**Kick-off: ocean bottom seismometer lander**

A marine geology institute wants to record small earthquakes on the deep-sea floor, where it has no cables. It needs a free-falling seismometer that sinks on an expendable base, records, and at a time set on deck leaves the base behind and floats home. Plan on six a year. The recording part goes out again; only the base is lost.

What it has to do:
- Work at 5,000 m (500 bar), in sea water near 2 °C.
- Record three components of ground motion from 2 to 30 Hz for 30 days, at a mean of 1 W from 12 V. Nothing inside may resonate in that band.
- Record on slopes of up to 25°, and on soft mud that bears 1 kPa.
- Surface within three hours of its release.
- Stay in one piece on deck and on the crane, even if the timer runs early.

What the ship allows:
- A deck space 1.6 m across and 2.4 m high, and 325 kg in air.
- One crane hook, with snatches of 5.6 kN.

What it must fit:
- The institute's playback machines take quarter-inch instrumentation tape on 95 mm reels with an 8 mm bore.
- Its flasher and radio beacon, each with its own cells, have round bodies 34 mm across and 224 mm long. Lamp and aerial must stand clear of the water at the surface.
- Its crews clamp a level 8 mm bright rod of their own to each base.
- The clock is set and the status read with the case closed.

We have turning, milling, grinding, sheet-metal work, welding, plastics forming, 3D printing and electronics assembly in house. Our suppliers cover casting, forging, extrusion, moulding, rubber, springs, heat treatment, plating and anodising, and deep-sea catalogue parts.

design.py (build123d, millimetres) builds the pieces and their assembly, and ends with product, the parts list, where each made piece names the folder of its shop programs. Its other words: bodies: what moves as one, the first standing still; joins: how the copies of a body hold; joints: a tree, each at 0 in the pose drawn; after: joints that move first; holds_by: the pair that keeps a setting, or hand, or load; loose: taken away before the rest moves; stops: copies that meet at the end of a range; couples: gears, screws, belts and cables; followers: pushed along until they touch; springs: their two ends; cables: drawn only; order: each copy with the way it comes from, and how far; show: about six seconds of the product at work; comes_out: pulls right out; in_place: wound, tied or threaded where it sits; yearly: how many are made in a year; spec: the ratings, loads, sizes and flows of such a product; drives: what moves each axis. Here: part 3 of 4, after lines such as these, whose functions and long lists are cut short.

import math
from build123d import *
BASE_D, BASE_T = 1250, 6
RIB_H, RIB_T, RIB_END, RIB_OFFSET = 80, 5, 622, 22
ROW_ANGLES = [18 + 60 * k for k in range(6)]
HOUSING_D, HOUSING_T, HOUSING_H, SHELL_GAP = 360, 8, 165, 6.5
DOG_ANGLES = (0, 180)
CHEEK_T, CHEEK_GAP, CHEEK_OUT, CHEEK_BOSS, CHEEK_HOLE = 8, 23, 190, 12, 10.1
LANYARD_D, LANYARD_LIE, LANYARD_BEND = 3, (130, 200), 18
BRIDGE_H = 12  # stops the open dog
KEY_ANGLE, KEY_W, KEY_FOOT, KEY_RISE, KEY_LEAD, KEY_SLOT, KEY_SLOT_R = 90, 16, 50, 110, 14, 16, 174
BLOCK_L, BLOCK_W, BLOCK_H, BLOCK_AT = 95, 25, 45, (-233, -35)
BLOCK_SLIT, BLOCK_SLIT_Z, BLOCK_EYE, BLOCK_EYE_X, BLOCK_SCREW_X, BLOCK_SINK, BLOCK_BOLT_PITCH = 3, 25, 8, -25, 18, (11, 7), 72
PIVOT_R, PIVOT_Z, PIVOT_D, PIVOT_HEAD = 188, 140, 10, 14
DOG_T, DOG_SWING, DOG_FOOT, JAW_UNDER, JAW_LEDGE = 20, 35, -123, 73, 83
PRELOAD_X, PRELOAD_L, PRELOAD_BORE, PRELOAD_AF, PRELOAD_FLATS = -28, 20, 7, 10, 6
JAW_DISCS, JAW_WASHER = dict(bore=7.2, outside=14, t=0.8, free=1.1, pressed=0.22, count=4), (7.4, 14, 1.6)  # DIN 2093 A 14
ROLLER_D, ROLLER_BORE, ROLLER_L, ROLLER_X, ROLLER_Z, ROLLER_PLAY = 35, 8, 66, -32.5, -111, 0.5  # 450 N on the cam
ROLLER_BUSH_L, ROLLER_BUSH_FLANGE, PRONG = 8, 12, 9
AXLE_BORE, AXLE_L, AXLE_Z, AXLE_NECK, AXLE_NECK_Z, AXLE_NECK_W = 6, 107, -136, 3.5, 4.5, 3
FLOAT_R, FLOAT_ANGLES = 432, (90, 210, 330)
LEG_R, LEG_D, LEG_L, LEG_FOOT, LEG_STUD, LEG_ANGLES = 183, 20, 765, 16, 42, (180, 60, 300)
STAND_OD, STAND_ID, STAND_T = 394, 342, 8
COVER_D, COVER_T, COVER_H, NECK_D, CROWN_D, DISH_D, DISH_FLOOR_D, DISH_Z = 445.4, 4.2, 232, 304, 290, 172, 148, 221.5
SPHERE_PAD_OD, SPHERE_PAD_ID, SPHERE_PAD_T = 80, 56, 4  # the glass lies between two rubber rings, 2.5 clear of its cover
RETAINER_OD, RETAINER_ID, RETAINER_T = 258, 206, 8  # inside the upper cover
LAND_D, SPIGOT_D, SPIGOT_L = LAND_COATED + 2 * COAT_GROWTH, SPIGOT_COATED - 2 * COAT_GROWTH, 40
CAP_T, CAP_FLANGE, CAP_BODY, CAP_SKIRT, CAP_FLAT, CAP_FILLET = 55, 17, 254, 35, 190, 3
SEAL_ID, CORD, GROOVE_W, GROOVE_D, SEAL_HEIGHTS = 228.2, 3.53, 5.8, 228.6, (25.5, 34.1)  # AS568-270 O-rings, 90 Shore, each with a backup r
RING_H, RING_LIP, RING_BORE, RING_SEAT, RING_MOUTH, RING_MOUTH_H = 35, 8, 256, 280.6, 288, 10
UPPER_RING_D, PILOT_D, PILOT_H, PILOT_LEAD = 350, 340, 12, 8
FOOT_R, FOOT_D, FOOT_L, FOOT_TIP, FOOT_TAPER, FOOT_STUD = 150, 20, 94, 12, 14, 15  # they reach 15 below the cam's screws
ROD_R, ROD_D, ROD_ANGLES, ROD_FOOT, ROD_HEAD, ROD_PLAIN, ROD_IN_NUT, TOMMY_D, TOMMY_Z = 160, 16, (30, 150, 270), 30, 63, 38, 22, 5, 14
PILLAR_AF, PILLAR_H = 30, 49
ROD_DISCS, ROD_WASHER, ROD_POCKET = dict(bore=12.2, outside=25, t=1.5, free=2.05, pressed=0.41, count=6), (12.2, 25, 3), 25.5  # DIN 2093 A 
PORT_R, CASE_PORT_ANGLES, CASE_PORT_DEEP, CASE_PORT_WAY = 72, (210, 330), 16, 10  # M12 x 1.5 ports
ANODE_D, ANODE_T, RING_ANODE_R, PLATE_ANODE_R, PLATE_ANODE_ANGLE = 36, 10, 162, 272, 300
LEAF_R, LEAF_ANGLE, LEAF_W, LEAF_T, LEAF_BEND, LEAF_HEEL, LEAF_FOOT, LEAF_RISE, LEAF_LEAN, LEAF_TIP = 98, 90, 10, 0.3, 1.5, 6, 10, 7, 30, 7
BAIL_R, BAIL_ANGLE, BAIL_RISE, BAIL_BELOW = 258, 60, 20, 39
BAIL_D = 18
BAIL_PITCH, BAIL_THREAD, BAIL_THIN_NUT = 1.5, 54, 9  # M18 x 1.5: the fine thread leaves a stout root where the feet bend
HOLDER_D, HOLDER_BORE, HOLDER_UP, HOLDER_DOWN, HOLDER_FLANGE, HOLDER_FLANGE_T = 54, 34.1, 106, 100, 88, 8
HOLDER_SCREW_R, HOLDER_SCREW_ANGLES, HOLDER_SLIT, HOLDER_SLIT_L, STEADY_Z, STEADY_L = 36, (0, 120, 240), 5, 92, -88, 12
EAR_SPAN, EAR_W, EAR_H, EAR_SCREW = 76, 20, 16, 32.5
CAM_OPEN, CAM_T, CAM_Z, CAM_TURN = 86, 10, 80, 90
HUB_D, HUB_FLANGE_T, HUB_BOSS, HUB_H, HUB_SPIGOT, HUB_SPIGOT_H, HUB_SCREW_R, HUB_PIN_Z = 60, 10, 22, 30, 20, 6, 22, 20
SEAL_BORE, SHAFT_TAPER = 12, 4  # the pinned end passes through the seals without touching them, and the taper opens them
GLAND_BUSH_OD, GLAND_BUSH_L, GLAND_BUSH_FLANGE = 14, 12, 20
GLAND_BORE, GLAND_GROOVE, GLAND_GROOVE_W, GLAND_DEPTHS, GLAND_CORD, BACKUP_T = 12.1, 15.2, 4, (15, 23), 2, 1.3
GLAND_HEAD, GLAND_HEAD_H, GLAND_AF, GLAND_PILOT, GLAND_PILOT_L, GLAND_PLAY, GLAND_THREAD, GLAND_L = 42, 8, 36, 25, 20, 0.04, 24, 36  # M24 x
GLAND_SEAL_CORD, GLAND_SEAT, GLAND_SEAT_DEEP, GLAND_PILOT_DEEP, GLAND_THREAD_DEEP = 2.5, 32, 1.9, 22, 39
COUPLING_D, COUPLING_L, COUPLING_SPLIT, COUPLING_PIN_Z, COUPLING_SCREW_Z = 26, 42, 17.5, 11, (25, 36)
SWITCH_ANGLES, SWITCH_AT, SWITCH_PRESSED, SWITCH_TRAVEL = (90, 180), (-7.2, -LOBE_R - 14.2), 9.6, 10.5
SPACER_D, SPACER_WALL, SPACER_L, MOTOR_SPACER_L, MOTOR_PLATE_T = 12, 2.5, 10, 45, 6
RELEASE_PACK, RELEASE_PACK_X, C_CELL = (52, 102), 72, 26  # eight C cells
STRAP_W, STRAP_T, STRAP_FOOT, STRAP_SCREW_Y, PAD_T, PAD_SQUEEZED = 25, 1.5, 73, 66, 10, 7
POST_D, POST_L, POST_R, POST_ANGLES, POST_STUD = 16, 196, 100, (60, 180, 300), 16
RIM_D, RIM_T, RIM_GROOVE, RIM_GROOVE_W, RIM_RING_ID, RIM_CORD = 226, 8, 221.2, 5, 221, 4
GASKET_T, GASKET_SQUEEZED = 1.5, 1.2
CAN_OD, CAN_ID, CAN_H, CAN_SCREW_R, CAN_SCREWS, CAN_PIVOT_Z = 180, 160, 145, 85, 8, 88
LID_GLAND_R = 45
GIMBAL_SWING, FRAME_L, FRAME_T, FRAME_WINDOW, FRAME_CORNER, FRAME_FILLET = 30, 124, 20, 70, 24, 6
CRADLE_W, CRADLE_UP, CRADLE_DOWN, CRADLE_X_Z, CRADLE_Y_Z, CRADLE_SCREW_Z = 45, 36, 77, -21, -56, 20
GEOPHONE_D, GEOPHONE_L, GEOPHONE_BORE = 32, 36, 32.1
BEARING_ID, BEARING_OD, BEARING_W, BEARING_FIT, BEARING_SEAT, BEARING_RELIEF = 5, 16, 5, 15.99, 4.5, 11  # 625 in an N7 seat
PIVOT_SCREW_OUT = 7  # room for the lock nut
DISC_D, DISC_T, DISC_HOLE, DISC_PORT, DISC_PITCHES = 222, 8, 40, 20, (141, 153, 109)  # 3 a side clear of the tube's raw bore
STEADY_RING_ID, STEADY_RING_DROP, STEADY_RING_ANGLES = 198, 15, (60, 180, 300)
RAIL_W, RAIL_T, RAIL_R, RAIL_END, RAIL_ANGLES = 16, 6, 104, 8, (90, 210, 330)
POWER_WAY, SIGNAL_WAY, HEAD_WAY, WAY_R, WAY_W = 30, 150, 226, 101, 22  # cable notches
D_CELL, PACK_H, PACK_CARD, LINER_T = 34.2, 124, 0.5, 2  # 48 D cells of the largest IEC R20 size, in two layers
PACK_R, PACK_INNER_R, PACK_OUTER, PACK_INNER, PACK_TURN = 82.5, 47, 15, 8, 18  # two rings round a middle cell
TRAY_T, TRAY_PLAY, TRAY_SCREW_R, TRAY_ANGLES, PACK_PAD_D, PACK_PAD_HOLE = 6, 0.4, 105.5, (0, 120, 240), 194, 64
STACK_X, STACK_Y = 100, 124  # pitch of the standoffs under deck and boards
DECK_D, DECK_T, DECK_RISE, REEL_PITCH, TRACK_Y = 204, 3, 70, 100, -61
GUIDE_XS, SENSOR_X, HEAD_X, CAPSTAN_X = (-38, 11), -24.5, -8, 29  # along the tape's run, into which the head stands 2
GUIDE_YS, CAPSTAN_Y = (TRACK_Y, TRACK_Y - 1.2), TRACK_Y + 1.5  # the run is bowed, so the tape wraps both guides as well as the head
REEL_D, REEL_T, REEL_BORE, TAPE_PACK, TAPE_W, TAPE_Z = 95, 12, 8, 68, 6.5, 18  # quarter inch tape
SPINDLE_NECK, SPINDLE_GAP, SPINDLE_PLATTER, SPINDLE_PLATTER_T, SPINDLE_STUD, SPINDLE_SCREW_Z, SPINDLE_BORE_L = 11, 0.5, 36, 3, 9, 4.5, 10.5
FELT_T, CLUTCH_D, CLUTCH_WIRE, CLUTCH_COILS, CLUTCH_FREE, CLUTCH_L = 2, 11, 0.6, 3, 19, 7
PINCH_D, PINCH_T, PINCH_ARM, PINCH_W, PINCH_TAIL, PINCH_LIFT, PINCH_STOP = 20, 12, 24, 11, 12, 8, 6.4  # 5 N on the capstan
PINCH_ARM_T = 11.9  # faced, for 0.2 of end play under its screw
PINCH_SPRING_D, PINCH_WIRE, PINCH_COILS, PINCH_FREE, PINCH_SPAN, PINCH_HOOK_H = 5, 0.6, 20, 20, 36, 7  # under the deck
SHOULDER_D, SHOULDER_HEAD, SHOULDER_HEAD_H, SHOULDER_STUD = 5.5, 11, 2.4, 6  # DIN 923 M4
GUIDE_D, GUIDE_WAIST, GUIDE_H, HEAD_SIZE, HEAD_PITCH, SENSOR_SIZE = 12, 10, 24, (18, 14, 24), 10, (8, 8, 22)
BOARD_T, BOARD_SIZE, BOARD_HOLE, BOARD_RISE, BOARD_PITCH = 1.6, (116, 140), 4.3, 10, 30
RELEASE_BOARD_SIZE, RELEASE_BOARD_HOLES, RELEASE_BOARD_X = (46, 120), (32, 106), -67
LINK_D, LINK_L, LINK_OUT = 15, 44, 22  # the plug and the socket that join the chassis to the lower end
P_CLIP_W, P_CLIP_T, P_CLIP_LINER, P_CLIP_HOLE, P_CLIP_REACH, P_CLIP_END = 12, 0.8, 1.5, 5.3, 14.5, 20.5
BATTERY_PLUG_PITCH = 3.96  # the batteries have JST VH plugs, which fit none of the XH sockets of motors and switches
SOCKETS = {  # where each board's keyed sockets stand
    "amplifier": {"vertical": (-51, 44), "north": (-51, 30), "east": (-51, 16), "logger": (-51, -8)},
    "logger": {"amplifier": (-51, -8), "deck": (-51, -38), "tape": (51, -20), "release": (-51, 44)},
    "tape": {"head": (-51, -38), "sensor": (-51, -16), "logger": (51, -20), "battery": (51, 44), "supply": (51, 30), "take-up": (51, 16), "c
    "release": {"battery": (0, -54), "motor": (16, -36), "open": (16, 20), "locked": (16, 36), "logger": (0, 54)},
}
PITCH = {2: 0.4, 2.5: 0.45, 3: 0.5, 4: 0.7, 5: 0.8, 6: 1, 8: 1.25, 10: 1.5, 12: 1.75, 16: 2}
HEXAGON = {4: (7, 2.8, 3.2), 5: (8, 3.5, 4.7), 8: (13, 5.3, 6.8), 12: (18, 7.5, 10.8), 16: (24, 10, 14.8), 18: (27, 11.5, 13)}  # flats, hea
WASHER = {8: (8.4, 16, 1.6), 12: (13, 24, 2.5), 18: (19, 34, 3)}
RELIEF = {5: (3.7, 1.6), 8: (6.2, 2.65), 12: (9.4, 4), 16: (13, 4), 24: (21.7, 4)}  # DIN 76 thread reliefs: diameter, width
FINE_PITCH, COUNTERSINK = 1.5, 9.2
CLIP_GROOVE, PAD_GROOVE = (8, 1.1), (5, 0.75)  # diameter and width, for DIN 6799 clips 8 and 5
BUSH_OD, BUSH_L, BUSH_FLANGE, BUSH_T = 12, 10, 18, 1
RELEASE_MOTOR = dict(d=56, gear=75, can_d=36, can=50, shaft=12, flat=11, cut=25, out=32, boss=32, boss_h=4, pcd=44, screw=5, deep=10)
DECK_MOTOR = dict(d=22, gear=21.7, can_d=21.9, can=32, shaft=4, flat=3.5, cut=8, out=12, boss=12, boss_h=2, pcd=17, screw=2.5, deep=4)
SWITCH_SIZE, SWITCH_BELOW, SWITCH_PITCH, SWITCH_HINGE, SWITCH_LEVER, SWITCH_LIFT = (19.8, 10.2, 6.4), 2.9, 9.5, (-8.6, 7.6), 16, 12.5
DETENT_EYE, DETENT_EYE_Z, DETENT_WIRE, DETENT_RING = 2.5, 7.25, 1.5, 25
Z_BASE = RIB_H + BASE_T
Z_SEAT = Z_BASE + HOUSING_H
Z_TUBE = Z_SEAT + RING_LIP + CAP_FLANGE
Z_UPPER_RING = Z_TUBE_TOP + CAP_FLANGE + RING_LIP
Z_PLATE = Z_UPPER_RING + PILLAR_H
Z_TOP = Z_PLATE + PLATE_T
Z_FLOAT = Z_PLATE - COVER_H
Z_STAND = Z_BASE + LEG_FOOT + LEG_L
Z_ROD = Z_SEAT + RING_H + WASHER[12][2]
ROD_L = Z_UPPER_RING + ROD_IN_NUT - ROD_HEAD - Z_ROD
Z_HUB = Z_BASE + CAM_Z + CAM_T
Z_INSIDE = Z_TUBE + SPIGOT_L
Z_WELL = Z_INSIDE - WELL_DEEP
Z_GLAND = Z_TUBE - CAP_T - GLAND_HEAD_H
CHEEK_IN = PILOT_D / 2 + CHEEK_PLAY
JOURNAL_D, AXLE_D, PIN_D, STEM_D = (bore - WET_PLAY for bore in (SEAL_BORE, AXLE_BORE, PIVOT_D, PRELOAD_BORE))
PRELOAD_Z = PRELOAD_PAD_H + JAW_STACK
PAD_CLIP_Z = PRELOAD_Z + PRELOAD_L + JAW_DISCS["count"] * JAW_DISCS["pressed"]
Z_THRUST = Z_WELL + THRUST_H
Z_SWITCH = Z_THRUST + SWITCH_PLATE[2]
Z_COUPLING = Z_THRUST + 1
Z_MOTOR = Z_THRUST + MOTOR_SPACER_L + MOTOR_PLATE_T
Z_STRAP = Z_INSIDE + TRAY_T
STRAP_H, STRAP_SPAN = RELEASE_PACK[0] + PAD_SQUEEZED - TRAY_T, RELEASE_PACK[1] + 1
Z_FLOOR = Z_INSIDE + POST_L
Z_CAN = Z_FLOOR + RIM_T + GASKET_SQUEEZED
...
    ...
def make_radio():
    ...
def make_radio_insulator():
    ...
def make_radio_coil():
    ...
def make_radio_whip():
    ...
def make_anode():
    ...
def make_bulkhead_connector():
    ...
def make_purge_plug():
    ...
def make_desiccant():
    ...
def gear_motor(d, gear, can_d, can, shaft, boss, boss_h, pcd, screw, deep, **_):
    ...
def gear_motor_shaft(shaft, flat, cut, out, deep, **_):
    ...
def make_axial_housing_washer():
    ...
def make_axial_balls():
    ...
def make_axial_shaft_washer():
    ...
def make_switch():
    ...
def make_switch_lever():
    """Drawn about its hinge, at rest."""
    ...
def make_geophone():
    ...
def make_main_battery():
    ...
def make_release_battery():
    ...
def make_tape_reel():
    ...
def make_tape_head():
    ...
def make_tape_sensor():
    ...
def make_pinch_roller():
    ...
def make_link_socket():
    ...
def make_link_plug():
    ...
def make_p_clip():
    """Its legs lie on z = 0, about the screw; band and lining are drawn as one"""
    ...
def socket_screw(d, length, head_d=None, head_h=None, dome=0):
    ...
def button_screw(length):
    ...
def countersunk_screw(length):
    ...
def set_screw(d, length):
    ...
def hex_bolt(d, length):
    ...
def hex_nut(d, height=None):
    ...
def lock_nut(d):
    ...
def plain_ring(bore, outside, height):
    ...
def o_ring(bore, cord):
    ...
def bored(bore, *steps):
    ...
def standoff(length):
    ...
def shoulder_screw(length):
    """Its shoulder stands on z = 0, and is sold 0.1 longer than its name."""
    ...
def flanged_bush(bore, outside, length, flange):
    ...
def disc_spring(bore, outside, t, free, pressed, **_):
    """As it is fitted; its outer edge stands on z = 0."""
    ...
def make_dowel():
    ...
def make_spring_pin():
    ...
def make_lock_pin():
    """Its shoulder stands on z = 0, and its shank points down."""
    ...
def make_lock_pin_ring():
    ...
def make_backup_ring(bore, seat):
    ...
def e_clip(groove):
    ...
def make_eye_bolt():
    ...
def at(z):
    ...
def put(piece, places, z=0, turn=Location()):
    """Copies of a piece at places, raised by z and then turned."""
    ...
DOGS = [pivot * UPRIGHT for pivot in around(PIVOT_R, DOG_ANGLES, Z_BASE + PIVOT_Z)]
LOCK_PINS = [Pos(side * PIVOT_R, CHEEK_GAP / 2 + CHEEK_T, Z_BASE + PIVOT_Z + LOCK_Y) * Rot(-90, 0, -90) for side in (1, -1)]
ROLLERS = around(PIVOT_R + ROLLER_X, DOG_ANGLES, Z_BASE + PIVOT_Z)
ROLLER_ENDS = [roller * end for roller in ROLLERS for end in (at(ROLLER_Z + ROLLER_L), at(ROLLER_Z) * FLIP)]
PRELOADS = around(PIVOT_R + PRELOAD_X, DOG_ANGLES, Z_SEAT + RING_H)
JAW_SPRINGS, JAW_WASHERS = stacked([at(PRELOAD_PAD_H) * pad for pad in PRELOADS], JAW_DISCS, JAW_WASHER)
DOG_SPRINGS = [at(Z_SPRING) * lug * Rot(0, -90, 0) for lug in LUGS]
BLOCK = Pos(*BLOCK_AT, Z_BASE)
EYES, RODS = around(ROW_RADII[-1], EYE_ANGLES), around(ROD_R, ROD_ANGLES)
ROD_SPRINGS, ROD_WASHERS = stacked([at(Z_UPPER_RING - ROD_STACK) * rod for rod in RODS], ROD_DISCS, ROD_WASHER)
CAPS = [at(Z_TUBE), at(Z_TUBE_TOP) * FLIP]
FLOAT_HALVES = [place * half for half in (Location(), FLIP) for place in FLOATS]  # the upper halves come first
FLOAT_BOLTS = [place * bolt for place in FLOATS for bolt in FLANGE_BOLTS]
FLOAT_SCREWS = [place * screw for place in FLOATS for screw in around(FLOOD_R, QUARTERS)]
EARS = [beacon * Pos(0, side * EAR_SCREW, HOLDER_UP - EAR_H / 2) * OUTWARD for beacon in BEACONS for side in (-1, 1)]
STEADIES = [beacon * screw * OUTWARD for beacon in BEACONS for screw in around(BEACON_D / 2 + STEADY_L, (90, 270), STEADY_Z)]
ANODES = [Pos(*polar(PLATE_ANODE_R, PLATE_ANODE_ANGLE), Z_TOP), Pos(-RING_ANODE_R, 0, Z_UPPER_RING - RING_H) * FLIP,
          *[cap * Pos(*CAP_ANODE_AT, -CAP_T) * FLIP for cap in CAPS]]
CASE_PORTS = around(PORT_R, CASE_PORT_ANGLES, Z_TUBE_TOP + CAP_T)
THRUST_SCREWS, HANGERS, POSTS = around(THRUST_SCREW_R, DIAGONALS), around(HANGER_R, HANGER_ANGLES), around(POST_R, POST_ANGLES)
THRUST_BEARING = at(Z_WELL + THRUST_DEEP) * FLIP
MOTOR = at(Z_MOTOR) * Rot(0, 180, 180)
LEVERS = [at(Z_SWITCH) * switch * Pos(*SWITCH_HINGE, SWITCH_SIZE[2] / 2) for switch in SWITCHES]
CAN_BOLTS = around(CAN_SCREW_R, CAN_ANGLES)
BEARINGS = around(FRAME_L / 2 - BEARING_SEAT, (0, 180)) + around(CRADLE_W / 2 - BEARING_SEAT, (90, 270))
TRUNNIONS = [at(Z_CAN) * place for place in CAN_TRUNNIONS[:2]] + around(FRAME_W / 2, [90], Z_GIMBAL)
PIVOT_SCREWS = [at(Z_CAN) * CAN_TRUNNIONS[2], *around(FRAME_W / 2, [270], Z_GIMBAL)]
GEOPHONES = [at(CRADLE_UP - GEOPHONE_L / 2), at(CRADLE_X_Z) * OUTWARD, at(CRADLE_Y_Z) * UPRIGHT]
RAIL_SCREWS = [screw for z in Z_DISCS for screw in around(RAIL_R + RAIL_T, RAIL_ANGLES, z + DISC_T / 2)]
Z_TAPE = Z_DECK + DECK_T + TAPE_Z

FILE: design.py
Z_CLUTCH = Z_SPINDLE + SPINDLE_TOP - CLUTCH_L
PINCH_SPRING = at(Z_DECK - PINCH_HOOK_H / 2) * PINCH_HOOKS[0] * OUTWARD * at((PINCH_SPAN - PINCH_SPRING_L) / 2)
P_CLIP = at(Z_DISCS[0]) * STACK[1] * Rot(0, 0, 90) * FLIP
LINK = Pos((P_CLIP * Pos(-P_CLIP_REACH, LINK_OUT, LINK_D / 2 + P_CLIP_LINER + P_CLIP_T)).position)  # where plug and socket meet

if __name__ == "__main__":
    washer_8, washer_12, nut_12, nut_16 = plain_ring(*WASHER[8]), plain_ring(*WASHER[12]), hex_nut(12), hex_nut(16)
    bolt_8x20, button_8x25, grub_4x6 = hex_bolt(8, 20), button_screw(25), set_screw(4, 6)
    screw_3x8, screw_4x8, screw_4x10, screw_4x16, screw_4x20, screw_6x20 = (socket_screw(*size) for size in ((3, 8), (4, 8), (4, 10), (4, 16), (4, 20), (6, 20)))
    deck_motor, deck_motor_shaft = gear_motor(**DECK_MOTOR), gear_motor_shaft(**DECK_MOTOR)
    standoff_10 = standoff(BOARD_RISE)
    assembly = Compound(children=[
        at(RIB_H) * make_base_plate(),  # Base plate-1
        *put(make_rib(), around(RIB_END, ROW_ANGLES), 0, Pos(0, RIB_OFFSET + RIB_T / 2) * UPRIGHT),  # Rib
        *put(make_housing_shell(), around(0, DOG_ANGLES), Z_BASE),  # Housing shell
        *put(make_cheek(), [dog * Pos(0, y) for dog in around(0, DOG_ANGLES) for y in (CHEEK_GAP / 2 + CHEEK_T, -CHEEK_GAP / 2)], Z_BASE, UPRIGHT),  # Cheek
        *put(make_bridge(), around(CHEEK_IN, DOG_ANGLES), Z_SEAT - BRIDGE_H / 2, OUTWARD),  # Bridge
        around(HOUSING_D / 2, [KEY_ANGLE], Z_SEAT)[0] * Pos(0, HOUSING_T / 2) * UPRIGHT * make_key(),  # Key-1
        *put(make_spring_lug(), LUGS, Z_BASE, Pos(0, RIB_T / 2) * UPRIGHT),  # Spring lug
        BLOCK * make_clamp_block(),  # Clamp block-1
        *put(bolt_8x20, [BLOCK * bolt for bolt in BLOCK_BOLTS], -BASE_T, FLIP),  # Block bolt
        BLOCK * Pos(BLOCK_SCREW_X, 0, BLOCK_H - BLOCK_SINK[1]) * socket_screw(6, 30),  # Block screw-1
        *put(make_eye_bolt(), EYES, Z_BASE),  # Lifting eye
        *put(nut_12, EYES, RIB_H, FLIP),  # Eye nut
        *put(make_leg(), LEGS, Z_BASE + LEG_FOOT),  # Leg
        *put(nut_16, LEGS[:3], Z_BASE),  # Inner leg nut
        *put(hex_nut(16, 8), LEGS[3:], Z_BASE),  # Outer leg nut
        *put(nut_16, LEGS, RIB_H, FLIP),  # Foot nut
        *put(make_stand_ring(), FLOATS, Z_STAND),  # Stand ring
        *put(bolt_8x20, LEGS, Z_STAND + STAND_T, Rot(0, 0, 30)),  # Stand bolt

        *put(make_dog(), DOGS),  # Dog
        *put(flanged_bush(PIVOT_D, BUSH_OD, BUSH_L, BUSH_FLANGE), [dog * side * at(DOG_T / 2) for dog in DOGS for side in (Location(), FLIP)]),  # Dog bush
        *put(make_dog_pin(), DOGS, 0, at(-CHEEK_GAP / 2 - CHEEK_T)),  # Dog pin
        *put(e_clip(CLIP_GROOVE[0]), DOGS, 0, at(PIVOT_GRIP - CHEEK_GAP / 2 - CHEEK_T + 0.05) * Rot(0, 0, -90)),  # Dog pin clip
        *put(make_roller(), ROLLERS, ROLLER_Z),  # Roller
        *put(flanged_bush(AXLE_BORE, ROLLER_BORE, ROLLER_BUSH_L, ROLLER_BUSH_FLANGE), ROLLER_ENDS),  # Roller bush
        *put(make_roller_axle(), ROLLERS, AXLE_Z),  # Roller axle
        *put(grub_4x6, DOGS, 0, Pos(ROLLER_X, (DOG_FOOT + FORK_LOW) / 2, AXLE_D / 2 + 6)),  # Axle screw
        *put(make_preload_screw(), PRELOADS, PRELOAD_Z),  # Preload screw
        *put(make_preload_pad(), PRELOADS),  # Preload pad
        *put(disc_spring(**JAW_DISCS), JAW_SPRINGS),  # Jaw disc spring
        *put(plain_ring(*JAW_WASHER), JAW_WASHERS),  # Jaw washer
        *put(e_clip(PAD_GROOVE[0]), PRELOADS, PAD_CLIP_Z),  # Pad clip
        *put(make_dog_spring(), DOG_SPRINGS),  # Dog spring
        *put(make_lock_pin(), LOCK_PINS),  # Lock pin
        *put(make_lock_pin_ring(), LOCK_PINS),  # Lock pin ring

        at(Z_SEAT) * make_lower_ring(),  # Lower ring-1
        *put(make_guard_foot(), FEET, Z_SEAT - PILOT_H, FLIP),  # Guard foot
        at(Z_SEAT - PILOT_H) * DOWEL * make_dowel(),  # Ring dowel-1
        CAPS[0] * make_lower_cap(),  # Lower cap-1
        at(Z_TUBE) * make_pressure_tube(),  # Pressure tube-1
        CAPS[1] * make_upper_cap(),  # Upper cap-1
        at(Z_UPPER_RING) * FLIP * make_upper_ring(),  # Upper ring-1
        *put(o_ring(SEAL_ID, CORD), [cap * at(z - BACKUP_T / 2) for cap in CAPS for z in SEAL_HEIGHTS]),  # Radial seal
        *put(make_backup_ring(GROOVE_D, LAND_D), [cap * at(z + GROOVE_W / 2 - BACKUP_T) for cap in CAPS for z in SEAL_HEIGHTS]),  # Cap backup ring
        at(Z_INSIDE) * LEAF * make_bonding_leaf(),  # Bonding leaf-1
        at(Z_INSIDE + LEAF_T) * LEAF * screw_4x8,  # Leaf screw-1
        *put(washer_12, RODS, Z_SEAT + RING_H),  # Rod washer
        *put(make_tie_rod(), RODS, Z_ROD),  # Tie rod
        *put(disc_spring(**ROD_DISCS), ROD_SPRINGS),  # Rod disc spring
        *put(plain_ring(*ROD_WASHER), ROD_WASHERS),  # Stack washer
        *put(make_pillar_nut(), RODS, Z_UPPER_RING, Rot(0, 0, 30)),  # Pillar nut
        CASE_PORTS[0] * make_bulkhead_connector(),  # Bulkhead connector-1
        CASE_PORTS[1] * make_purge_plug(),  # Purge plug-1

        at(Z_PLATE) * make_top_plate(),  # Top plate-1
        *put(washer_12, RODS, Z_TOP),  # Plate washer
        *put(hex_bolt(12, 30), RODS, Z_TOP + WASHER[12][2]),  # Plate bolt
        *put(make_cover(), FLOAT_HALVES, Z_FLOAT),  # Float cover
        *put(make_hemisphere(), FLOAT_HALVES, Z_FLOAT),  # Glass hemisphere
        *put(make_sphere_tape(), FLOATS, Z_FLOAT),  # Sphere tape
        *put(make_sphere_pad(), FLOAT_HALVES, Z_FLOAT, at(DISH_Z - COVER_T - SPHERE_PAD_T)),  # Sphere pad
        *put(make_retaining_ring(), FLOATS, Z_PLATE - COVER_T - RETAINER_T),  # Retaining ring
        *put(button_8x25, FLOAT_SCREWS, Z_TOP),  # Float screw
        *put(washer_8, FLOAT_BOLTS, Z_FLOAT + COVER_T),  # Flange washer
        *put(button_8x25, FLOAT_BOLTS, Z_FLOAT + COVER_T + WASHER[8][2]),  # Flange screw
        *put(washer_8, FLOAT_BOLTS, Z_FLOAT - COVER_T, FLIP),  # Nut washer
        *put(lock_nut(8), FLOAT_BOLTS, Z_FLOAT - COVER_T - WASHER[8][2], FLIP),  # Flange nut
        at(Z_TOP) * Rot(0, 0, BAIL_ANGLE) * make_bail(),  # Bail-1
        *put(plain_ring(*WASHER[BAIL_D]), [at(z) * foot for z in (Z_TOP, Z_PLATE - WASHER[BAIL_D][2]) for foot in BAIL_FEET]),  # Bail washer
        *put(hex_nut(BAIL_D, BAIL_THIN_NUT), BAIL_FEET, Z_TOP + WASHER[BAIL_D][2]),  # Bail lock nut
        *put(lock_nut(BAIL_D), BAIL_FEET, Z_PLATE - WASHER[BAIL_D][2], FLIP),  # Bail nut
        *put(make_beacon_holder(), BEACONS, Z_TOP),  # Beacon holder
        *put(socket_screw(5, 30), HOLDER_SCREWS, Z_TOP + HOLDER_FLANGE_T),  # Holder screw
        *put(lock_nut(5), HOLDER_SCREWS, Z_PLATE, FLIP * Rot(0, 0, 30)),  # Holder nut
        *put(socket_screw(4, 25), EARS, Z_TOP, at(EAR_W / 2)),  # Ear screw
        *put(lock_nut(4), EARS, Z_TOP, FLIP * at(EAR_W / 2)),  # Ear nut
        *put(socket_screw(5, STEADY_L), STEADIES, Z_TOP),  # Steady screw
        at(Z_TOP) * BEACONS[0] * make_flasher(),  # Flasher-1
        at(Z_TOP) * BEACONS[0] * make_flasher_lens(),  # Flasher lens-1
        at(Z_TOP) * BEACONS[1] * make_radio(),  # Radio beacon-1
        at(Z_TOP) * BEACONS[1] * make_radio_insulator(),  # Radio insulator-1
        at(Z_TOP) * BEACONS[1] * make_radio_coil(),  # Radio coil-1
        at(Z_TOP) * BEACONS[1] * make_radio_whip(),  # Radio whip-1
        *put(make_anode(), ANODES),  # Anode
        *put(screw_6x20, ANODES, 0, at(ANODE_T)),  # Anode screw

        at(Z_BASE + CAM_Z) * make_release_cam(),  # Release cam-1
        at(Z_HUB) * make_cam_hub(),  # Cam hub-1
        *put(screw_6x20, around(HUB_SCREW_R, DIAGONALS), Z_BASE + CAM_Z, FLIP),  # Cam screw
        at(Z_HUB) * make_release_shaft(),  # Release shaft-1
        *put(make_spring_pin(), [at(Z_HUB + HUB_PIN_Z), at(Z_COUPLING + COUPLING_PIN_Z)], 0, OUTWARD),  # Cross pin
        at(Z_GLAND) * make_shaft_gland(),  # Shaft gland-1
        at(Z_GLAND + GLAND_HEAD_H + GLAND_SEAT_DEEP / 2) * o_ring(GLAND_PILOT, GLAND_SEAL_CORD),  # Gland seal-1
        *put(flanged_bush(SEAL_BORE, GLAND_BUSH_OD, GLAND_BUSH_L, GLAND_BUSH_FLANGE), [at(Z_GLAND) * FLIP, at(Z_WELL)]),  # Shaft bush
        *put(o_ring(SEAL_BORE, GLAND_CORD), map(at, GLAND_DEPTHS), Z_GLAND + (GLAND_GROOVE_W - BACKUP_T) / 2),  # Shaft seal
        *put(make_backup_ring(SEAL_BORE, GLAND_GROOVE), map(at, GLAND_DEPTHS), Z_GLAND + GLAND_GROOVE_W - BACKUP_T),  # Backup ring
        THRUST_BEARING * make_axial_shaft_washer(),  # Thrust shaft washer-1
        THRUST_BEARING * make_axial_balls(),  # Thrust balls-1
        THRUST_BEARING * make_axial_housing_washer(),  # Thrust housing washer-1
        at(Z_WELL) * make_thrust_housing(),  # Thrust housing-1
        at(Z_COUPLING) * make_coupling(),  # Coupling-1
        *put(set_screw(6, 8), [Pos(COUPLING_D / 2, 0, z) for z in COUPLING_SCREW_Z], Z_COUPLING, OUTWARD),  # Coupling screw
        *put(make_switch_plate(), SWITCH_PLATES, Z_THRUST),  # Switch plate
        *put(socket_screw(3, 10), SWITCH_PLATE_SCREWS, Z_SWITCH),  # Slot screw
        *put(make_switch(), SWITCHES, Z_SWITCH),  # Limit switch
        *put(make_switch_lever(), [LEVERS[0] * Rot(0, 0, -SWITCH_PRESSED), LEVERS[1]]),  # Switch lever
        *put(socket_screw(2, 10), SWITCH_SCREWS, Z_SWITCH + SWITCH_SIZE[2]),  # Switch screw
        *put(make_motor_spacer(), THRUST_SCREWS, Z_THRUST),  # Motor spacer
        at(Z_MOTOR - MOTOR_PLATE_T) * make_motor_plate(),  # Motor plate-1
        *put(socket_screw(6, 90), THRUST_SCREWS, Z_MOTOR),  # Drive screw
        MOTOR * gear_motor(**RELEASE_MOTOR),  # Release motor-1
        MOTOR * gear_motor_shaft(**RELEASE_MOTOR),  # Release motor shaft-1
        *put(socket_screw(5, 12), around(RELEASE_MOTOR["pcd"] / 2, DIAGONALS), Z_MOTOR - MOTOR_PLATE_T, FLIP),  # Motor screw
        Pos(RELEASE_PACK_X, 0, Z_INSIDE) * make_release_tray(),  # Release tray-1
        Pos(RELEASE_PACK_X, 0, Z_INSIDE) * make_release_battery(),  # Release battery-1
        Pos(RELEASE_PACK_X, 0, Z_STRAP + STRAP_H - PAD_T) * make_battery_cushion(),  # Battery cushion-1
        Pos(RELEASE_PACK_X, 0, Z_STRAP) * make_battery_strap(),  # Battery strap-1
        *put(screw_4x16, STRAP_SCREWS, Z_STRAP + STRAP_T),  # Strap screw
        *put(standoff_10, RELEASE_BOARD_SCREWS, Z_INSIDE),  # Short standoff
        Pos(RELEASE_BOARD_X, 0, Z_RELEASE_BOARD) * make_release_board(),  # Release board-1
        *put(screw_4x8, RELEASE_BOARD_SCREWS, Z_RELEASE_BOARD + BOARD_T),  # Board screw

        *put(make_can_post(), POSTS, Z_INSIDE),  # Can post
        at(Z_FLOOR) * make_can_floor(),  # Can floor-1
        *put(screw_6x20, POSTS, Z_FLOOR + RIM_T),  # Post screw
        *put(make_can_gasket(), map(at, (Z_CAN, Z_LID)), -(GASKET_T + GASKET_SQUEEZED) / 2),  # Can gasket
        at(Z_CAN) * make_can_wall(),  # Can wall-1
        at(Z_LID) * make_can_lid(),  # Can lid-1
        *put(screw_4x20, CAN_BOLTS, Z_FLOOR, FLIP),  # Floor screw
        *put(screw_4x20, CAN_BOLTS, Z_LID + RIM_T),  # Lid screw
        Pos(*polar(LID_GLAND_R, SIGNAL_WAY), Z_LID + RIM_T) * bored(6.5, (12, -8, 6), (15, 0, 3.5), (16.7, 5.5, 22)),  # Lid gland-1
        at(Z_GIMBAL) * make_gimbal_frame(),  # Gimbal frame-1
        at(Z_GIMBAL) * make_cradle(),  # Cradle-1
        *put(plain_ring(9.1, BEARING_OD, BEARING_W), BEARINGS, Z_GIMBAL, OUTWARD),  # Bearing outer ring
        *put(plain_ring(BEARING_ID, 8.5, BEARING_W), BEARINGS, Z_GIMBAL, OUTWARD),  # Bearing inner ring
        *put(make_trunnion(), TRUNNIONS, 0, OUTWARD),  # Trunnion
        *put(make_pivot_screw(), PIVOT_SCREWS, 0, OUTWARD),  # Pivot screw
        *put(hex_nut(8, 4), PIVOT_SCREWS, 0, OUTWARD),  # Pivot nut
        at(Z_GIMBAL) * GEOPHONES[0] * make_geophone(),  # Vertical geophone-1
        *put(make_geophone(), GEOPHONES[1:], Z_GIMBAL),  # Horizontal geophone
        *put(grub_4x6, CRADLE_SCREWS, Z_GIMBAL, at(GEOPHONE_D / 2 + 6 - CRADLE_W / 2)),  # Geophone screw

        *put(make_chassis_disc(), map(at, Z_DISCS)),  # Chassis disc
        *put(make_chassis_rail(), around(RAIL_R + RAIL_T / 2, RAIL_ANGLES), Z_DISCS[0] - RAIL_END),  # Chassis rail
        *put(countersunk_screw(16), RAIL_SCREWS, 0, OUTWARD * at(-0.1)),  # Rail screw
        *put(make_spacer(), HANGERS, Z_HANGER),  # Spacer
        *put(socket_screw(6, 35), HANGERS, Z_DISCS[3], FLIP),  # Hanger screw
        *put(standoff(STEADY_RING_DROP), STEADY_RING_POSTS, Z_DISCS[0], FLIP),  # Ring standoff
        at(Z_STEADY_RING) * make_steady_ring(),  # Steady ring-1
        *put(socket_screw(4, 14), STEADY_RING_POSTS, Z_STEADY_RING, FLIP),  # Ring screw
        *put(o_ring(RIM_RING_ID, RIM_CORD), map(at, (Z_FLOOR, Z_LID, Z_STEADY_RING)), RIM_T / 2),  # Rim O-ring
        at(Z_DISCS[0]) * STACK[2] * FLIP * make_desiccant(),  # Desiccant-1
        P_CLIP * make_p_clip(),  # P-clip-1
        P_CLIP * at(2 * P_CLIP_T) * screw_4x8,  # Clip screw-1
        LINK * Rot(0, -90, 0) * make_link_socket(),  # Link socket-1
        LINK * OUTWARD * make_link_plug(),  # Link plug-1
        at(Z_PACK - LINER_T) * make_battery_liner(),  # Battery liner-1
        at(Z_PACK) * make_battery_tray(),  # Battery tray-1
        *put(screw_4x16, around(TRAY_SCREW_R, TRAY_ANGLES), Z_PACK + TRAY_T),  # Tray screw
        at(Z_PACK) * make_main_battery(),  # Main battery-1
        at(Z_PACK + PACK_H + (PAD_SQUEEZED - PAD_T) / 2) * make_battery_pad(),  # Battery pad-1
        *put(standoff(DECK_RISE), STACK, Z_DECK - DECK_RISE),  # Deck standoff
        at(Z_DECK) * make_tape_deck(),  # Tape deck-1
        *put(screw_4x10, STACK, Z_DECK + DECK_T),  # Deck screw
        *put(deck_motor, REELS, Z_DECK),  # Reel motor
        *put(deck_motor_shaft, REELS, Z_DECK),  # Reel motor shaft
        at(Z_DECK) * CAPSTAN * deck_motor,  # Capstan motor-1
        at(Z_DECK) * CAPSTAN * deck_motor_shaft,  # Capstan motor shaft-1

        *put(socket_screw(2.5, 6), DECK_MOTOR_SCREWS, Z_DECK + DECK_T),  # Deck motor screw
        *put(make_reel_spindle(), REELS, Z_SPINDLE),  # Reel spindle
        at(Z_SPINDLE) * CAPSTAN * make_capstan(),  # Capstan-1
        *put(set_screw(3, 4), DECK_MOTORS, Z_SPINDLE + SPINDLE_SCREW_Z, OUTWARD * at(SPINDLE_NECK / 2)),  # Spindle screw
        *put(make_clutch_felt(), REELS, Z_SPINDLE + SPINDLE_SEAT),  # Clutch felt
        *put(make_tape_reel(), REELS, Z_TAPE),  # Tape reel
        *put(washer_8, REELS, Z_TAPE + REEL_T / 2),  # Clutch washer
        *put(make_clutch_spring(), REELS, Z_CLUTCH),  # Clutch spring
        *put(bored(5, (10, 0, 6.5), (20, 6.5, 11.5)), REELS, Z_SPINDLE + SPINDLE_TOP, FLIP * at(-11.5)),  # Reel nut
        at(Z_DECK + DECK_T) * PINCH_PIVOT * make_pinch_arm(),  # Pinch arm-1
        at(Z_DECK + DECK_T + PINCH_ARM_T) * PINCH * make_pinch_roller(),  # Pinch roller-1
        *put(shoulder_screw(PINCH_T), [PINCH_PIVOT, PINCH * at(PINCH_ARM_T)], Z_DECK + DECK_T),  # Shoulder screw
        at(Z_DECK - PINCH_HOOK_H) * PINCH_HOOKS[0] * FLIP * socket_screw(3, 16),  # Arm hook screw-1
        at(Z_DECK - PINCH_HOOK_H) * PINCH_HOOKS[1] * FLIP * socket_screw(3, 10),  # Deck hook screw-1
        PINCH_SPRING * make_pinch_spring(),  # Pinch spring-1
        *put(make_tape_guide(), GUIDES, Z_DECK + DECK_T),  # Tape guide
        *put(screw_4x10, GUIDES, Z_DECK, FLIP),  # Guide screw
        at(Z_DECK + DECK_T) * HEAD * make_tape_head(),  # Tape head-1
        at(Z_DECK + DECK_T) * SENSOR * make_tape_sensor(),  # Tape sensor-1
        *put(screw_3x8, [*HEAD_SCREWS, SENSOR], Z_DECK, FLIP),  # Head screw
        *put(standoff_10, STACK, Z_BOARDS[0] - BOARD_RISE),  # Short standoff
        *put(standoff(BOARD_PITCH), [at(z) * post for z in Z_BOARDS[:2] for post in STACK], BOARD_T),  # Board standoff
        at(Z_BOARDS[0]) * make_tape_board(),  # Tape board-1
        at(Z_BOARDS[1]) * make_logger_board(),  # Logger board-1
        at(Z_BOARDS[2]) * make_amplifier_board(),  # Amplifier board-1
        *put(screw_4x8, STACK, Z_BOARDS[2] + BOARD_T),  # Board screw
    ])


# ---------------------------------------------------------------- the product

def each(piece, last=1, first=1):
    return [f"{piece}-{k}" for k in range(first, last + 1)]


def made(name, material, finish, **more):
    return {name: {"folder": name.lower().replace(" ", "_"), "material": material, "finish": finish, **more}}


def standard(size, *names, finish="stainless steel"):
    return {name: {"bought": size, "finish": finish, "material": "stainless steel 316"} for name in names}


def bought(name, what, material, finish, grams, **more):
    return {name: {"bought": what, "material": material, "finish": finish, "grams": grams, **more}}


def thread(male, d, start, end, pitch=None):
    return {"male": male, "d": d, "pitch": pitch or PITCH[d], "from": list(start), "to": list(end)}


def along_z(male, d, start, end, place=Location(), pitch=None):
    return thread(male, d, (place * at(start)).position, (place * at(end)).position, pitch)


def motor_threads(pcd, screw, deep, **_):
    return [along_z(False, screw, 0, -deep, hole) for hole in around(pcd / 2, DIAGONALS)]


def standoff_piece(name, length, grams):
    what = f"brass board pillar M4, {length} high with an 8 mm stud, hexagon 7"
    return bought(name, what, "brass", "brass", grams, threads=[along_z(True, 4, -1, -8), along_z(False, 4, length, length - 8)])


def step(copies, way=(0, 0, 1), travel=60, **more):
    return {"put": [copies] if isinstance(copies, str) else copies, "from": list(way), "travel": travel, **more}


def radial(angle):
    return (*polar(1, angle), 0)


def singly(copies, angles, travel=60):
    return [step(copy, radial(angle), travel) for copy, angle in zip(copies, angles)]


def layers(discs, washers, count, stacks):
    """The steps that pile up disc springs between their washers, in the stacks with those numbers."""
    pile = [(washers, 2, 1), *[(discs, count, k) for k in range(1, count + 1)], (washers, 2, 2)]
    return [step([f"{piece}-{per * (stack - 1) + k}" for stack in stacks]) for piece, per, k in pile]


def onto_flanges(piece):
    """Those under the top plate come in sideways between two floats; the others from above."""
    steps = []
    for copy, bolt in zip(each(piece, len(FLOAT_BOLTS)), FLOAT_BOLTS):
        gap = Vector(max(map(radial, ROD_ANGLES), key=lambda way: bolt.position.dot(Vector(way))))
        steps.append({"put": [copy], "path": [[0, 0, 35], list(gap * 500)]} if bolt.position.length < FLOAT_R else step(copy, travel=300))
    return steps


def onto_spindles(piece, lift):
    """In between the front rails, across to its spindle, and down."""
    return [{"put": [copy], "path": [[0, 0, lift], [-reel.position.X / 2, 0, 0], [0, -DISC_D, 0]]} for copy, reel in zip(each(piece, 2), REELS)]


def group(name, first, *steps):
    return {"group": name, "steps": [{"put": [first] if isinstance(first, str) else first}, *steps]}


def lead(d, colour, *corners, moving=0):
    """A cable through corners, which it rounds; the first few may ride on the cradle."""
    spots, through = [Vector(corner) for corner in corners], []
    ways = [(b - a).normalized() for a, b in zip(spots, spots[1:])]
    for k, spot in enumerate(spots):
        body = "cradle" if k < moving else "capsule"
        if 0 < k < len(ways):
            cut = min(3.5 * d * math.tan(math.radians(ways[k - 1].get_angle(ways[k])) / 2), *(0.49 * (spots[k + s] - spot).length for s in (-1, 1)))
            through += [[body, list(spot - ways[k - 1] * cut), list(ways[k - 1])], [body, list(spot + ways[k] * cut), list(ways[k])]]
        else:
            through.append([body, list(spot), list(ways[min(k, len(ways) - 1)])])
    return {"d": d, "finish": f"{colour} plastic", "through": through}


def plug(board, socket, out=26, rise=21):
    """The last corners of a cable: beside the board, over its socket, and in it."""
    x, y = SOCKETS[board][socket]
    z = BOARD_T + (Z_RELEASE_BOARD if board == "release" else Z_BOARDS[("tape", "logger", "amplifier").index(board)])
    shift = RELEASE_BOARD_X * (board == "release")
    return [(x + shift + math.copysign(out, x), y, z + rise)] * bool(out) + [(x + shift, y, z + rise), (x + shift, y, z + 3)]


def way(angle, lane, z):
    """A point in one of the cable ways up the case wall."""
    return tuple((Rot(0, 0, angle) * Pos(WAY_R + 6, lane, z)).position)


def link_pin(k, x):
    """A point in line with one of the link's four leads, x from where plug and socket meet."""
    return tuple((LINK * Pos(x, *polar(2, 90 * k))).position)


def geophone_lead(k, *on_cradle):
    gland, over = Vector(polar(LID_GLAND_R, SIGNAL_WAY)) + Vector(polar(1.4, 120 * k)), Z_DISCS[0] - 9 + 2 * k
    loop = [(10 - 4 * k, 40 + 4 * k, Z_GIMBAL + 40), (gland.X, gland.Y, Z_GIMBAL + 40), (gland.X, gland.Y, over)]
    behind = link_pin(k, LINK_L + 12 + 3 * k)
    return lead(1.6, "black", *[(x, y, Z_GIMBAL + z) for x, y, z in on_cradle], *loop, (behind[0], gland.Y, over), behind, link_pin(k, LINK_L - 2), moving=len(on_cradle))


def riser(k, d, colour, board, socket):
    """From the link's socket up the chassis to a board."""
    start, last, lane = link_pin(k, 2 - LINK_L), plug(board, socket, 20, 10 + 4 * d), 5 * k - 7.5
    return lead(d, colour, start, way(SIGNAL_WAY, lane, start[2]), way(SIGNAL_WAY, lane, last[0][2]), *last)


def battery_lead(colour, height, lane, pin):
    """One pole of the main battery, from the rim of a cell to its pin of the socket."""
    last = [(x, y + BATTERY_PLUG_PITCH / 2 * pin, z) for x, y, z in plug("tape", "battery", 0, 25 + 1.5 * pin)]
    tab = (*polar(PACK_R + D_CELL / 2, PACK_TURN), Z_PACK + height)
    return lead(2, colour, tab, way(POWER_WAY, lane, tab[2] + 4), way(POWER_WAY, lane, last[0][2]), *last)


def motor_lead(motor, socket, lane, rise, turn):
    """From a deck motor down to the disc, along it by way of turn, and up to the tape board."""
    (x, y, _), low, last = motor.position, Z_DECK - DECK_RISE + rise, plug("tape", socket)
    tab = (x + math.copysign(DECK_MOTOR["can_d"] / 3, x), y, Z_DECK - DECK_MOTOR["gear"] - DECK_MOTOR["can"] - 5)
    return lead(2, "red", tab, (*tab[:2], low), (*turn, low), way(POWER_WAY, lane, low), way(POWER_WAY, lane, last[0][2]), *last)


def switch_lead(k, socket):
    tab, clear = (at(Z_SWITCH) * SWITCHES[k] * Pos(0.8, -SWITCH_BELOW - y, SWITCH_SIZE[2] / 2) for y in (6, 11))
    last = plug("release", socket, 0, 32)
    return lead(1.6, "grey", tab.position, clear.position, (*tuple(clear.position)[:2], last[0][2]), *last)


def head_lead(d, unit, size, socket, y, lane, rise):
    """From the back of the head or the sensor along the deck, under the tape and the supply reel, and up to the tape board."""
    x, low, last = unit.position.X, Z_DECK + DECK_T + 4, plug("tape", socket, 20, rise)
    return lead(d, "grey", (x, TRACK_Y + size[1] / 2, low), (x, y, low), (-STACK_X / 2, y, low), way(HEAD_WAY, lane, low), way(HEAD_WAY, lane, last[0][2]), *last)


def lanyard():
    """From one lock pin's ring round the back of the rear stand to the other's."""
    right, left = (list((pin * at(DETENT_EYE_Z + DETENT_RING - DETENT_WIRE)).position) for pin in LOCK_PINS)
    leg, z = LEGS[6].position, Z_BASE + LANYARD_D
    half = [(*LANYARD_LIE, 90), (LANYARD_LIE[0], FLOAT_R, 90), (leg.X + LANYARD_BEND, leg.Y, 90), (leg.X, leg.Y + LANYARD_BEND, 180)]
    mirrored = [(-x, y, -heading) for x, y, heading in reversed(half)]
    bight = [["base", [x, y, z], list(radial(heading))] for x, y, heading in half + mirrored]
    return {"d": LANYARD_D, "finish": "white plastic", "through": [["right lock pin", right, [0, 1, 0]], *bight, ["left lock pin", left, [0, -1, 0]]]}


STEEL, STRONG_STEEL, STAINLESS, ALLOY, CASE_ALLOY = "mild steel S235", "structural steel S355", "stainless steel 316", "aluminium 6061-T6", "aluminium 7075-T73"
WHITE, BLACK, BARE, BRIGHT = "white paint", "#2b2b2d anodised aluminium", "aluminium", "stainless steel"
BELOW = (0, 0, -1)
BUSH_PLASTIC = ("acetal (POM)", "white plastic")
GLASS_FLOAT = "glass flotation sphere 432 mm, 6700 m, sealed and taped"
FLASHER = "submersible xenon flasher with its own cells and pressure switch, 34 mm, 6000 m"
RADIO = "submersible radio beacon with its own cells and whip, 34 mm, 6000 m"
THRUST = "thrust ball bearing 51100, 10 x 24 x 9"
RELEASE_DRIVE = "planetary gear motor 56 mm, 12 V, 4 rpm, 10 N m, 1000:1, 1.2 A"
REEL_DRIVE = "planetary gear motor 22 mm, 12 V, 90 rpm, 0.25 N m, 0.45 A"
CAPSTAN_DRIVE = "planetary geared stepper motor 22 mm, 12 V, 18 degrees, 28:1, 0.1 N m, 0.15 A a phase"
SWITCH = "roller lever microswitch 20 x 10 x 6.4, changeover, 5 A, solder tags"
DETENT_PIN = "detent pin 6 x 40 with ring, stainless, 17 kN double shear"
PORT_STUB = [along_z(True, 12, 0, -12, pitch=FINE_PITCH)]
SIDES = ("right", "left")
PINS_DRAWN = {f"{side} lock pin": 60 for side in SIDES}
MOTOR_TAB = (RELEASE_MOTOR["can_d"] / 3, 0, Z_MOTOR + RELEASE_MOTOR["gear"] + RELEASE_MOTOR["can"] + 3)
CONNECTOR = polar(PORT_R, CASE_PORT_ANGLES[0])
TAPE_RUN = [(-77, -21), (GUIDE_XS[0] - 3, TRACK_Y - 5.5), (HEAD_X - 5, TRACK_Y - 7.5), (HEAD_X + 5, TRACK_Y - 7.5),  # supply reel, guide, head
            (GUIDE_XS[1], GUIDE_YS[1] - 5.5), (CAPSTAN_X + 2, CAPSTAN_Y - 5.4), (74, -24)]  # guide, capstan, take-up reel
REEL_NAMES = ("supply", "take-up")

product = {
    "name": "Ocean bottom seismometer lander",
    "yearly": 6,
    "pieces": {
        **made("Base plate", STEEL, WHITE), **made("Rib", STEEL, WHITE), **made("Housing shell", STEEL, WHITE),
        **made("Cheek", STEEL, WHITE), **made("Bridge", STEEL, WHITE), **made("Clamp block", ALLOY, WHITE),
        **made("Key", STEEL, WHITE), **made("Spring lug", STEEL, WHITE),
        **made("Leg", STRONG_STEEL, WHITE), **made("Stand ring", STEEL, WHITE),
        **made("Dog", STRONG_STEEL, WHITE, threads=[thread(False, 12, (PRELOAD_X, JAW_UNDER, 0), (PRELOAD_X, JAW_LEDGE, 0))]),
        **made("Dog pin", STAINLESS, BRIGHT), **made("Roller", STAINLESS, BRIGHT), **made("Roller axle", STAINLESS, BRIGHT),
        **made("Dog spring", "stainless steel 304", BRIGHT), **made("Preload pad", "acetal (POM)", "white plastic"),
        **made("Preload screw", STAINLESS, BRIGHT, threads=[along_z(True, 12, 0, PRELOAD_L)]),
        **made("Pressure tube", CASE_ALLOY, WHITE), **made("Upper cap", CASE_ALLOY, BLACK), **made("Upper ring", ALLOY, WHITE),
        **made("Lower cap", CASE_ALLOY, BLACK, threads=[*[along_z(False, 8, SPIGOT_L, SPIGOT_L - POST_STUD - 2, post) for post in POSTS],
                                                        along_z(False, GLAND_THREAD, GLAND_PILOT_DEEP, GLAND_THREAD_DEEP, at(-CAP_T), FINE_PITCH)]),
        **made("Shaft gland", STAINLESS, BRIGHT, threads=[along_z(True, GLAND_THREAD, GLAND_PILOT_L + RELIEF[GLAND_THREAD][1], GLAND_L, at(GLAND_HEAD_H), FINE_PITCH)]),
        **made("Lower ring", ALLOY, WHITE, threads=[*[along_z(False, 12, RING_H, -PILOT_H, rod) for rod in RODS],
                                                    *[along_z(False, 12, -PILOT_H, FOOT_STUD + 3 - PILOT_H, foot) for foot in FEET]]),
        **made("Guard foot", ALLOY, BLACK, threads=[along_z(True, 12, -FOOT_STUD, 0)]),
        **made("Bonding leaf", "stainless spring steel 301", BRIGHT, flexible=True), **made("Sphere pad", "rubber CR", "black rubber"),
        **made("Tie rod", STAINLESS, BRIGHT, threads=[along_z(True, 12, -ROD_FOOT, -2), along_z(True, 12, ROD_L + ROD_PLAIN, ROD_L + ROD_HEAD)]),
        **made("Pillar nut", STAINLESS, BRIGHT, threads=[along_z(False, 12, 0, PILLAR_H)]),
        **made("Top plate", ALLOY, WHITE), **made("Float cover", "HDPE", "white plastic"), **made("Retaining ring", ALLOY, BARE),
        **made("Bail", "alloy steel 42CrMo4", "zinc steel"), **made("Beacon holder", "acetal (POM)", "white plastic"),
        **made("Release cam", ALLOY, "#77787a anodised aluminium"), **made("Cam hub", STAINLESS, BRIGHT), **made("Release shaft", STAINLESS, BRIGHT),
        **made("Thrust housing", ALLOY, BARE), **made("Coupling", "stainless steel 303", BRIGHT), **made("Spacer", ALLOY, BARE),
        **made("Motor spacer", ALLOY, BARE), **made("Pivot screw", "stainless steel 303", BRIGHT, threads=[along_z(True, 8, -TRUNNION_L, PIVOT_SCREW_OUT)]),
        **made("Motor plate", ALLOY, BARE), **made("Battery strap", "aluminium 5052-H32", BARE), **made("Battery cushion", "foam", "dark grey foam"),
        **made("Release tray", "acetal (POM)", "white plastic"), **made("Can post", ALLOY, BARE, threads=[along_z(True, 8, -POST_STUD, 0)]),
        **made("Can floor", ALLOY, BARE), **made("Can lid", ALLOY, BARE), **made("Can gasket", "rubber NBR", "black rubber"),
        **made("Can wall", ALLOY, BARE, threads=[along_z(False, 8, 0, (CAN_ID - CAN_OD) / 2, place * OUTWARD) for place in CAN_TRUNNIONS]),
        **made("Gimbal frame", ALLOY, BARE, threads=[thread(False, 8, (0, s * FRAME_W / 2, 0), (0, s * FRAME_WINDOW / 2, 0)) for s in (-1, 1)]),
        **made("Cradle", "brass C360", "brass"), **made("Trunnion", "stainless steel 303", BRIGHT, threads=[along_z(True, 8, -TRUNNION_L, 0)]),
        **made("Chassis disc", ALLOY, BARE), **made("Chassis rail", ALLOY, BARE), **made("Battery tray", "acetal (POM)", "white plastic"),
        **made("Battery pad", "foam", "dark grey foam"), **made("Tape deck", ALLOY, BARE), **made("Reel spindle", ALLOY, BARE),
        **made("Tape guide", "stainless steel 303", BRIGHT), **made("Battery liner", "acetal (POM)", "white plastic"),
        **made("Capstan", "stainless steel 303", BRIGHT), **made("Pinch arm", ALLOY, BARE), **made("Pinch spring", "stainless steel 304", BRIGHT),
        **made("Switch plate", ALLOY, BARE), **made("Steady ring", ALLOY, BARE),
        **made("Clutch felt", "felt", "white felt"), **made("Clutch spring", "stainless steel 304", BRIGHT),
        **made("Amplifier board", "FR4", "green plastic"), **made("Logger board", "FR4", "green plastic"),
        **made("Tape board", "FR4", "green plastic"), **made("Release board", "FR4", "green plastic"),

        **bought("Glass hemisphere", GLASS_FLOAT, "borosilicate glass", "clear", 8800),
        **bought("Sphere tape", GLASS_FLOAT, "butyl and PVC tape", "black plastic", 100),
        **bought("Flasher", FLASHER, "aluminium", "#55565a anodised aluminium", 620),
        **bought("Flasher lens", FLASHER, "acrylic", "clear", 40),
        **bought("Radio beacon", RADIO, "aluminium", "#55565a anodised aluminium", 600),
        **bought("Radio insulator", RADIO, "polyurethane", "white plastic", 15),
        **bought("Radio coil", RADIO, "stainless steel", "#8a8b8d steel", 60),
        **bought("Radio whip", RADIO, "glass fibre", "white plastic", 40),
        **bought("Anode", "zinc disc anode 36 x 10", "zinc", "zinc", 68),
        **bought("Bulkhead connector", "underwater bulkhead connector, 4 pins, M12 x 1.5, with face seal and dummy plug, 700 bar", STAINLESS, "black rubber", 45, threads=PORT_STUB),
        **bought("Purge plug", "purge plug M12 x 1.5 with face seal, 700 bar", STAINLESS, BRIGHT, 34, threads=PORT_STUB),
        **bought("Desiccant", "silica gel cartridge 36 x 24 with M4 stud", "aluminium and silica gel", BARE, 30, threads=[along_z(True, 4, 0, -8)]),
        **bought("Release motor", RELEASE_DRIVE, "steel and zinc", "steel", 1150, threads=motor_threads(**RELEASE_MOTOR)),
        **bought("Release motor shaft", RELEASE_DRIVE, "steel C45", "steel", 35),
        **bought("Reel motor", REEL_DRIVE, "steel and zinc", "steel", 80.5, threads=motor_threads(**DECK_MOTOR)),
        **bought("Reel motor shaft", REEL_DRIVE, "steel C45", "steel", 2),
        **bought("Capstan motor", CAPSTAN_DRIVE, "steel and zinc", "steel", 80.5, threads=motor_threads(**DECK_MOTOR)),
        **bought("Capstan motor shaft", CAPSTAN_DRIVE, "steel C45", "steel", 2),
        **bought("Pinch roller", "pinch roller 20 x 12, bore 5.5, rubber on a sintered sleeve", "rubber", "black rubber", 6),
        **bought("Shoulder screw", "slotted shoulder screw DIN 923 M4, shoulder 5.5 x 12", "stainless steel 303", BRIGHT, 4.5, threads=[along_z(True, 4, 0, -SHOULDER_STUD)]),
        **bought("Tape sensor", "reflective optical sensor for the tape's end marks, 5 V, 4 mA", "pbt", "black plastic", 2, threads=[along_z(False, 3, 0, 8)]),
        **bought("Link socket", "circular cable socket M12 A, 12 pins, straight, 30 V, 1.5 A", "TPU and brass", "black plastic", 14, threads=[along_z(False, 12, 0, 9, pitch=1)]),
        **bought("Link plug", "circular cable plug M12 A, 12 pins, straight, 30 V, 1.5 A", "TPU and brass", "black plastic", 14, threads=[along_z(True, 12, 0, -8, pitch=1)]),
        **bought("P-clip", "P-clip 15 mm, band 12 wide, rubber-lined steel", "zinc steel", "zinc steel", 8.2),
        **bought("Thrust shaft washer", THRUST, "bearing steel 100Cr6", "ground steel", 7.6),
        **bought("Thrust balls", THRUST, "bearing steel 100Cr6", "bright steel", 5),
        **bought("Thrust housing washer", THRUST, "bearing steel 100Cr6", "ground steel", 7.4),
        **bought("Limit switch", SWITCH, "pbt", "black plastic", 1.6), **bought("Switch lever", SWITCH, "stainless steel 301", BRIGHT, 0.25),
        **bought("Dog bush", "flanged plain bush 10 x 12 x 10, flange 18, acetal", *BUSH_PLASTIC, 0.7),
        **bought("Shaft bush", "flanged plain bush 12 x 14 x 12, flange 20, acetal", *BUSH_PLASTIC, 0.9),
        **bought("Roller bush", "flanged plain bush 6 x 8 x 8, flange 12, acetal", *BUSH_PLASTIC, 0.35),
        **bought("Jaw disc spring", "disc spring DIN 2093 A, 14 x 7.2 x 0.8, 730 N, stainless", STAINLESS, BRIGHT, 0.7),
        **bought("Rod disc spring", "disc spring DIN 2093 A, 25 x 12.2 x 1.5, 2700 N, stainless", STAINLESS, BRIGHT, 4.4),
        **bought("Jaw washer", "washer DIN 125, 7.4 x 14 x 1.6, stainless", STAINLESS, BRIGHT, 1.4),
        **bought("Stack washer", "pin washer ISO 8738, 12 x 25 x 3, stainless", STAINLESS, BRIGHT, 8.9),
        **bought("Bail washer", "washer DIN 125, 19 x 34 x 3, stainless", STAINLESS, BRIGHT, 14.7),
        **bought("Bail nut", "nylon-insert hexagon lock nut DIN 985 M18x1.5, stainless", STAINLESS, BRIGHT, 45,
                 threads=[along_z(False, BAIL_D, 0, HEXAGON[BAIL_D][2], pitch=BAIL_PITCH)]),
        **bought("Bail lock nut", "thin hexagon nut ISO 8675 M18x1.5, stainless", STAINLESS, BRIGHT, 27,
                 threads=[along_z(False, BAIL_D, 0, BAIL_THIN_NUT, pitch=BAIL_PITCH)]),
        **bought("Backup ring", "split PTFE backup ring for O-ring 12 x 2", "PTFE", "white plastic", 0.2, flexible=True),
        **bought("Cap backup ring", "split PTFE backup ring for O-ring 228.2 x 3.53", "PTFE", "white plastic", 5.5, flexible=True),
        **bought("Cross pin", "slotted spring pin ISO 8752 4 x 20, stainless", "stainless steel 301", BRIGHT, 1.2),
        **bought("Lock pin", DETENT_PIN, "stainless steel 304", BRIGHT, 12.6), **bought("Lock pin ring", DETENT_PIN, "stainless steel 304", BRIGHT, 1),
        **bought("Vertical geophone", "geophone, vertical element, 4.5 Hz, 28 V s/m, 32 x 36", "steel", "nickel steel", 110),
        **bought("Horizontal geophone", "geophone, horizontal element, 4.5 Hz, 28 V s/m, 32 x 36", "steel", "nickel steel", 110),
        **bought("Main battery", "alkaline battery pack, 48 D cells, 12 V, 90 Ah, with string diodes, fuse and leads", "alkaline cells", "#1f3f8f plastic", 6900),
        **bought("Release battery", "alkaline battery pack, 8 C cells, 12 V, 7 Ah, with fuse and leads", "alkaline cells", "#1f3f8f plastic", 560),
        **bought("Tape reel", "tape reel 95 mm with quarter inch instrumentation tape", "polystyrene and polyester", "#5a3a22 plastic", 65),
        **bought("Tape head", "four-track read and write head for quarter inch tape, 20 mA", "mu-metal", "nickel steel", 28, threads=[along_z(False, 3, 0, 8, Pos(s * HEAD_PITCH / 2, 0)) for s in (-1, 1)]),
        **bought("Lifting eye", "eye bolt DIN580 M12, 340 kg, steel C15E, zinc-plated", "forged steel C15E", "#4a4a4c zinc steel", 163, threads=[along_z(True, 12, -20.5, 0)]),
        **standoff_piece("Short standoff", BOARD_RISE, 3.6), **standoff_piece("Board standoff", BOARD_PITCH, 10.8), **standoff_piece("Deck standoff", DECK_RISE, 25),
        **standoff_piece("Ring standoff", STEADY_RING_DROP, 5.4),
        "Rim O-ring": {"bought": f"ORING {RIM_RING_ID}x{RIM_CORD}", "material": "rubber NBR"},
        "Gland seal": {"bought": f"ORING {GLAND_PILOT}x{GLAND_SEAL_CORD}", "material": "rubber NBR"},
        "Radial seal": {"bought": f"ORING {SEAL_ID}x{CORD}", "material": "rubber NBR"},
        "Shaft seal": {"bought": f"ORING {SEAL_BORE}x{GLAND_CORD}", "material": "rubber NBR"},
        "Bearing outer ring": {"bought": "BEARING 625"}, "Bearing inner ring": {"bought": "BEARING 625"},
        "Reel nut": {"bought": "DIN466 M5"}, "Clutch washer": {"bought": "NYLON M8"},
        "Lid gland": {"bought": "GLAND M12"},  # its three-hole insert is drawn as one bore
        # Lasting threads in metal that have no lock nut go in with thread locker; those of the case and top plate, undone at each service, are greased.
        **standard("ISO4032 M16", "Inner leg nut", "Foot nut", finish="#4a4a4c steel"), **standard("ISO4035 M16", "Outer leg nut", finish="#4a4a4c steel"),
        **standard("ISO4032 M12", "Eye nut"), **standard("ISO7040 M8", "Flange nut"), **standard("ISO4035 M8", "Pivot nut"),
        **standard("ISO7040 M5", "Holder nut"), **standard("ISO10511 M4", "Ear nut"), **standard("DIN6799 8", "Dog pin clip"),
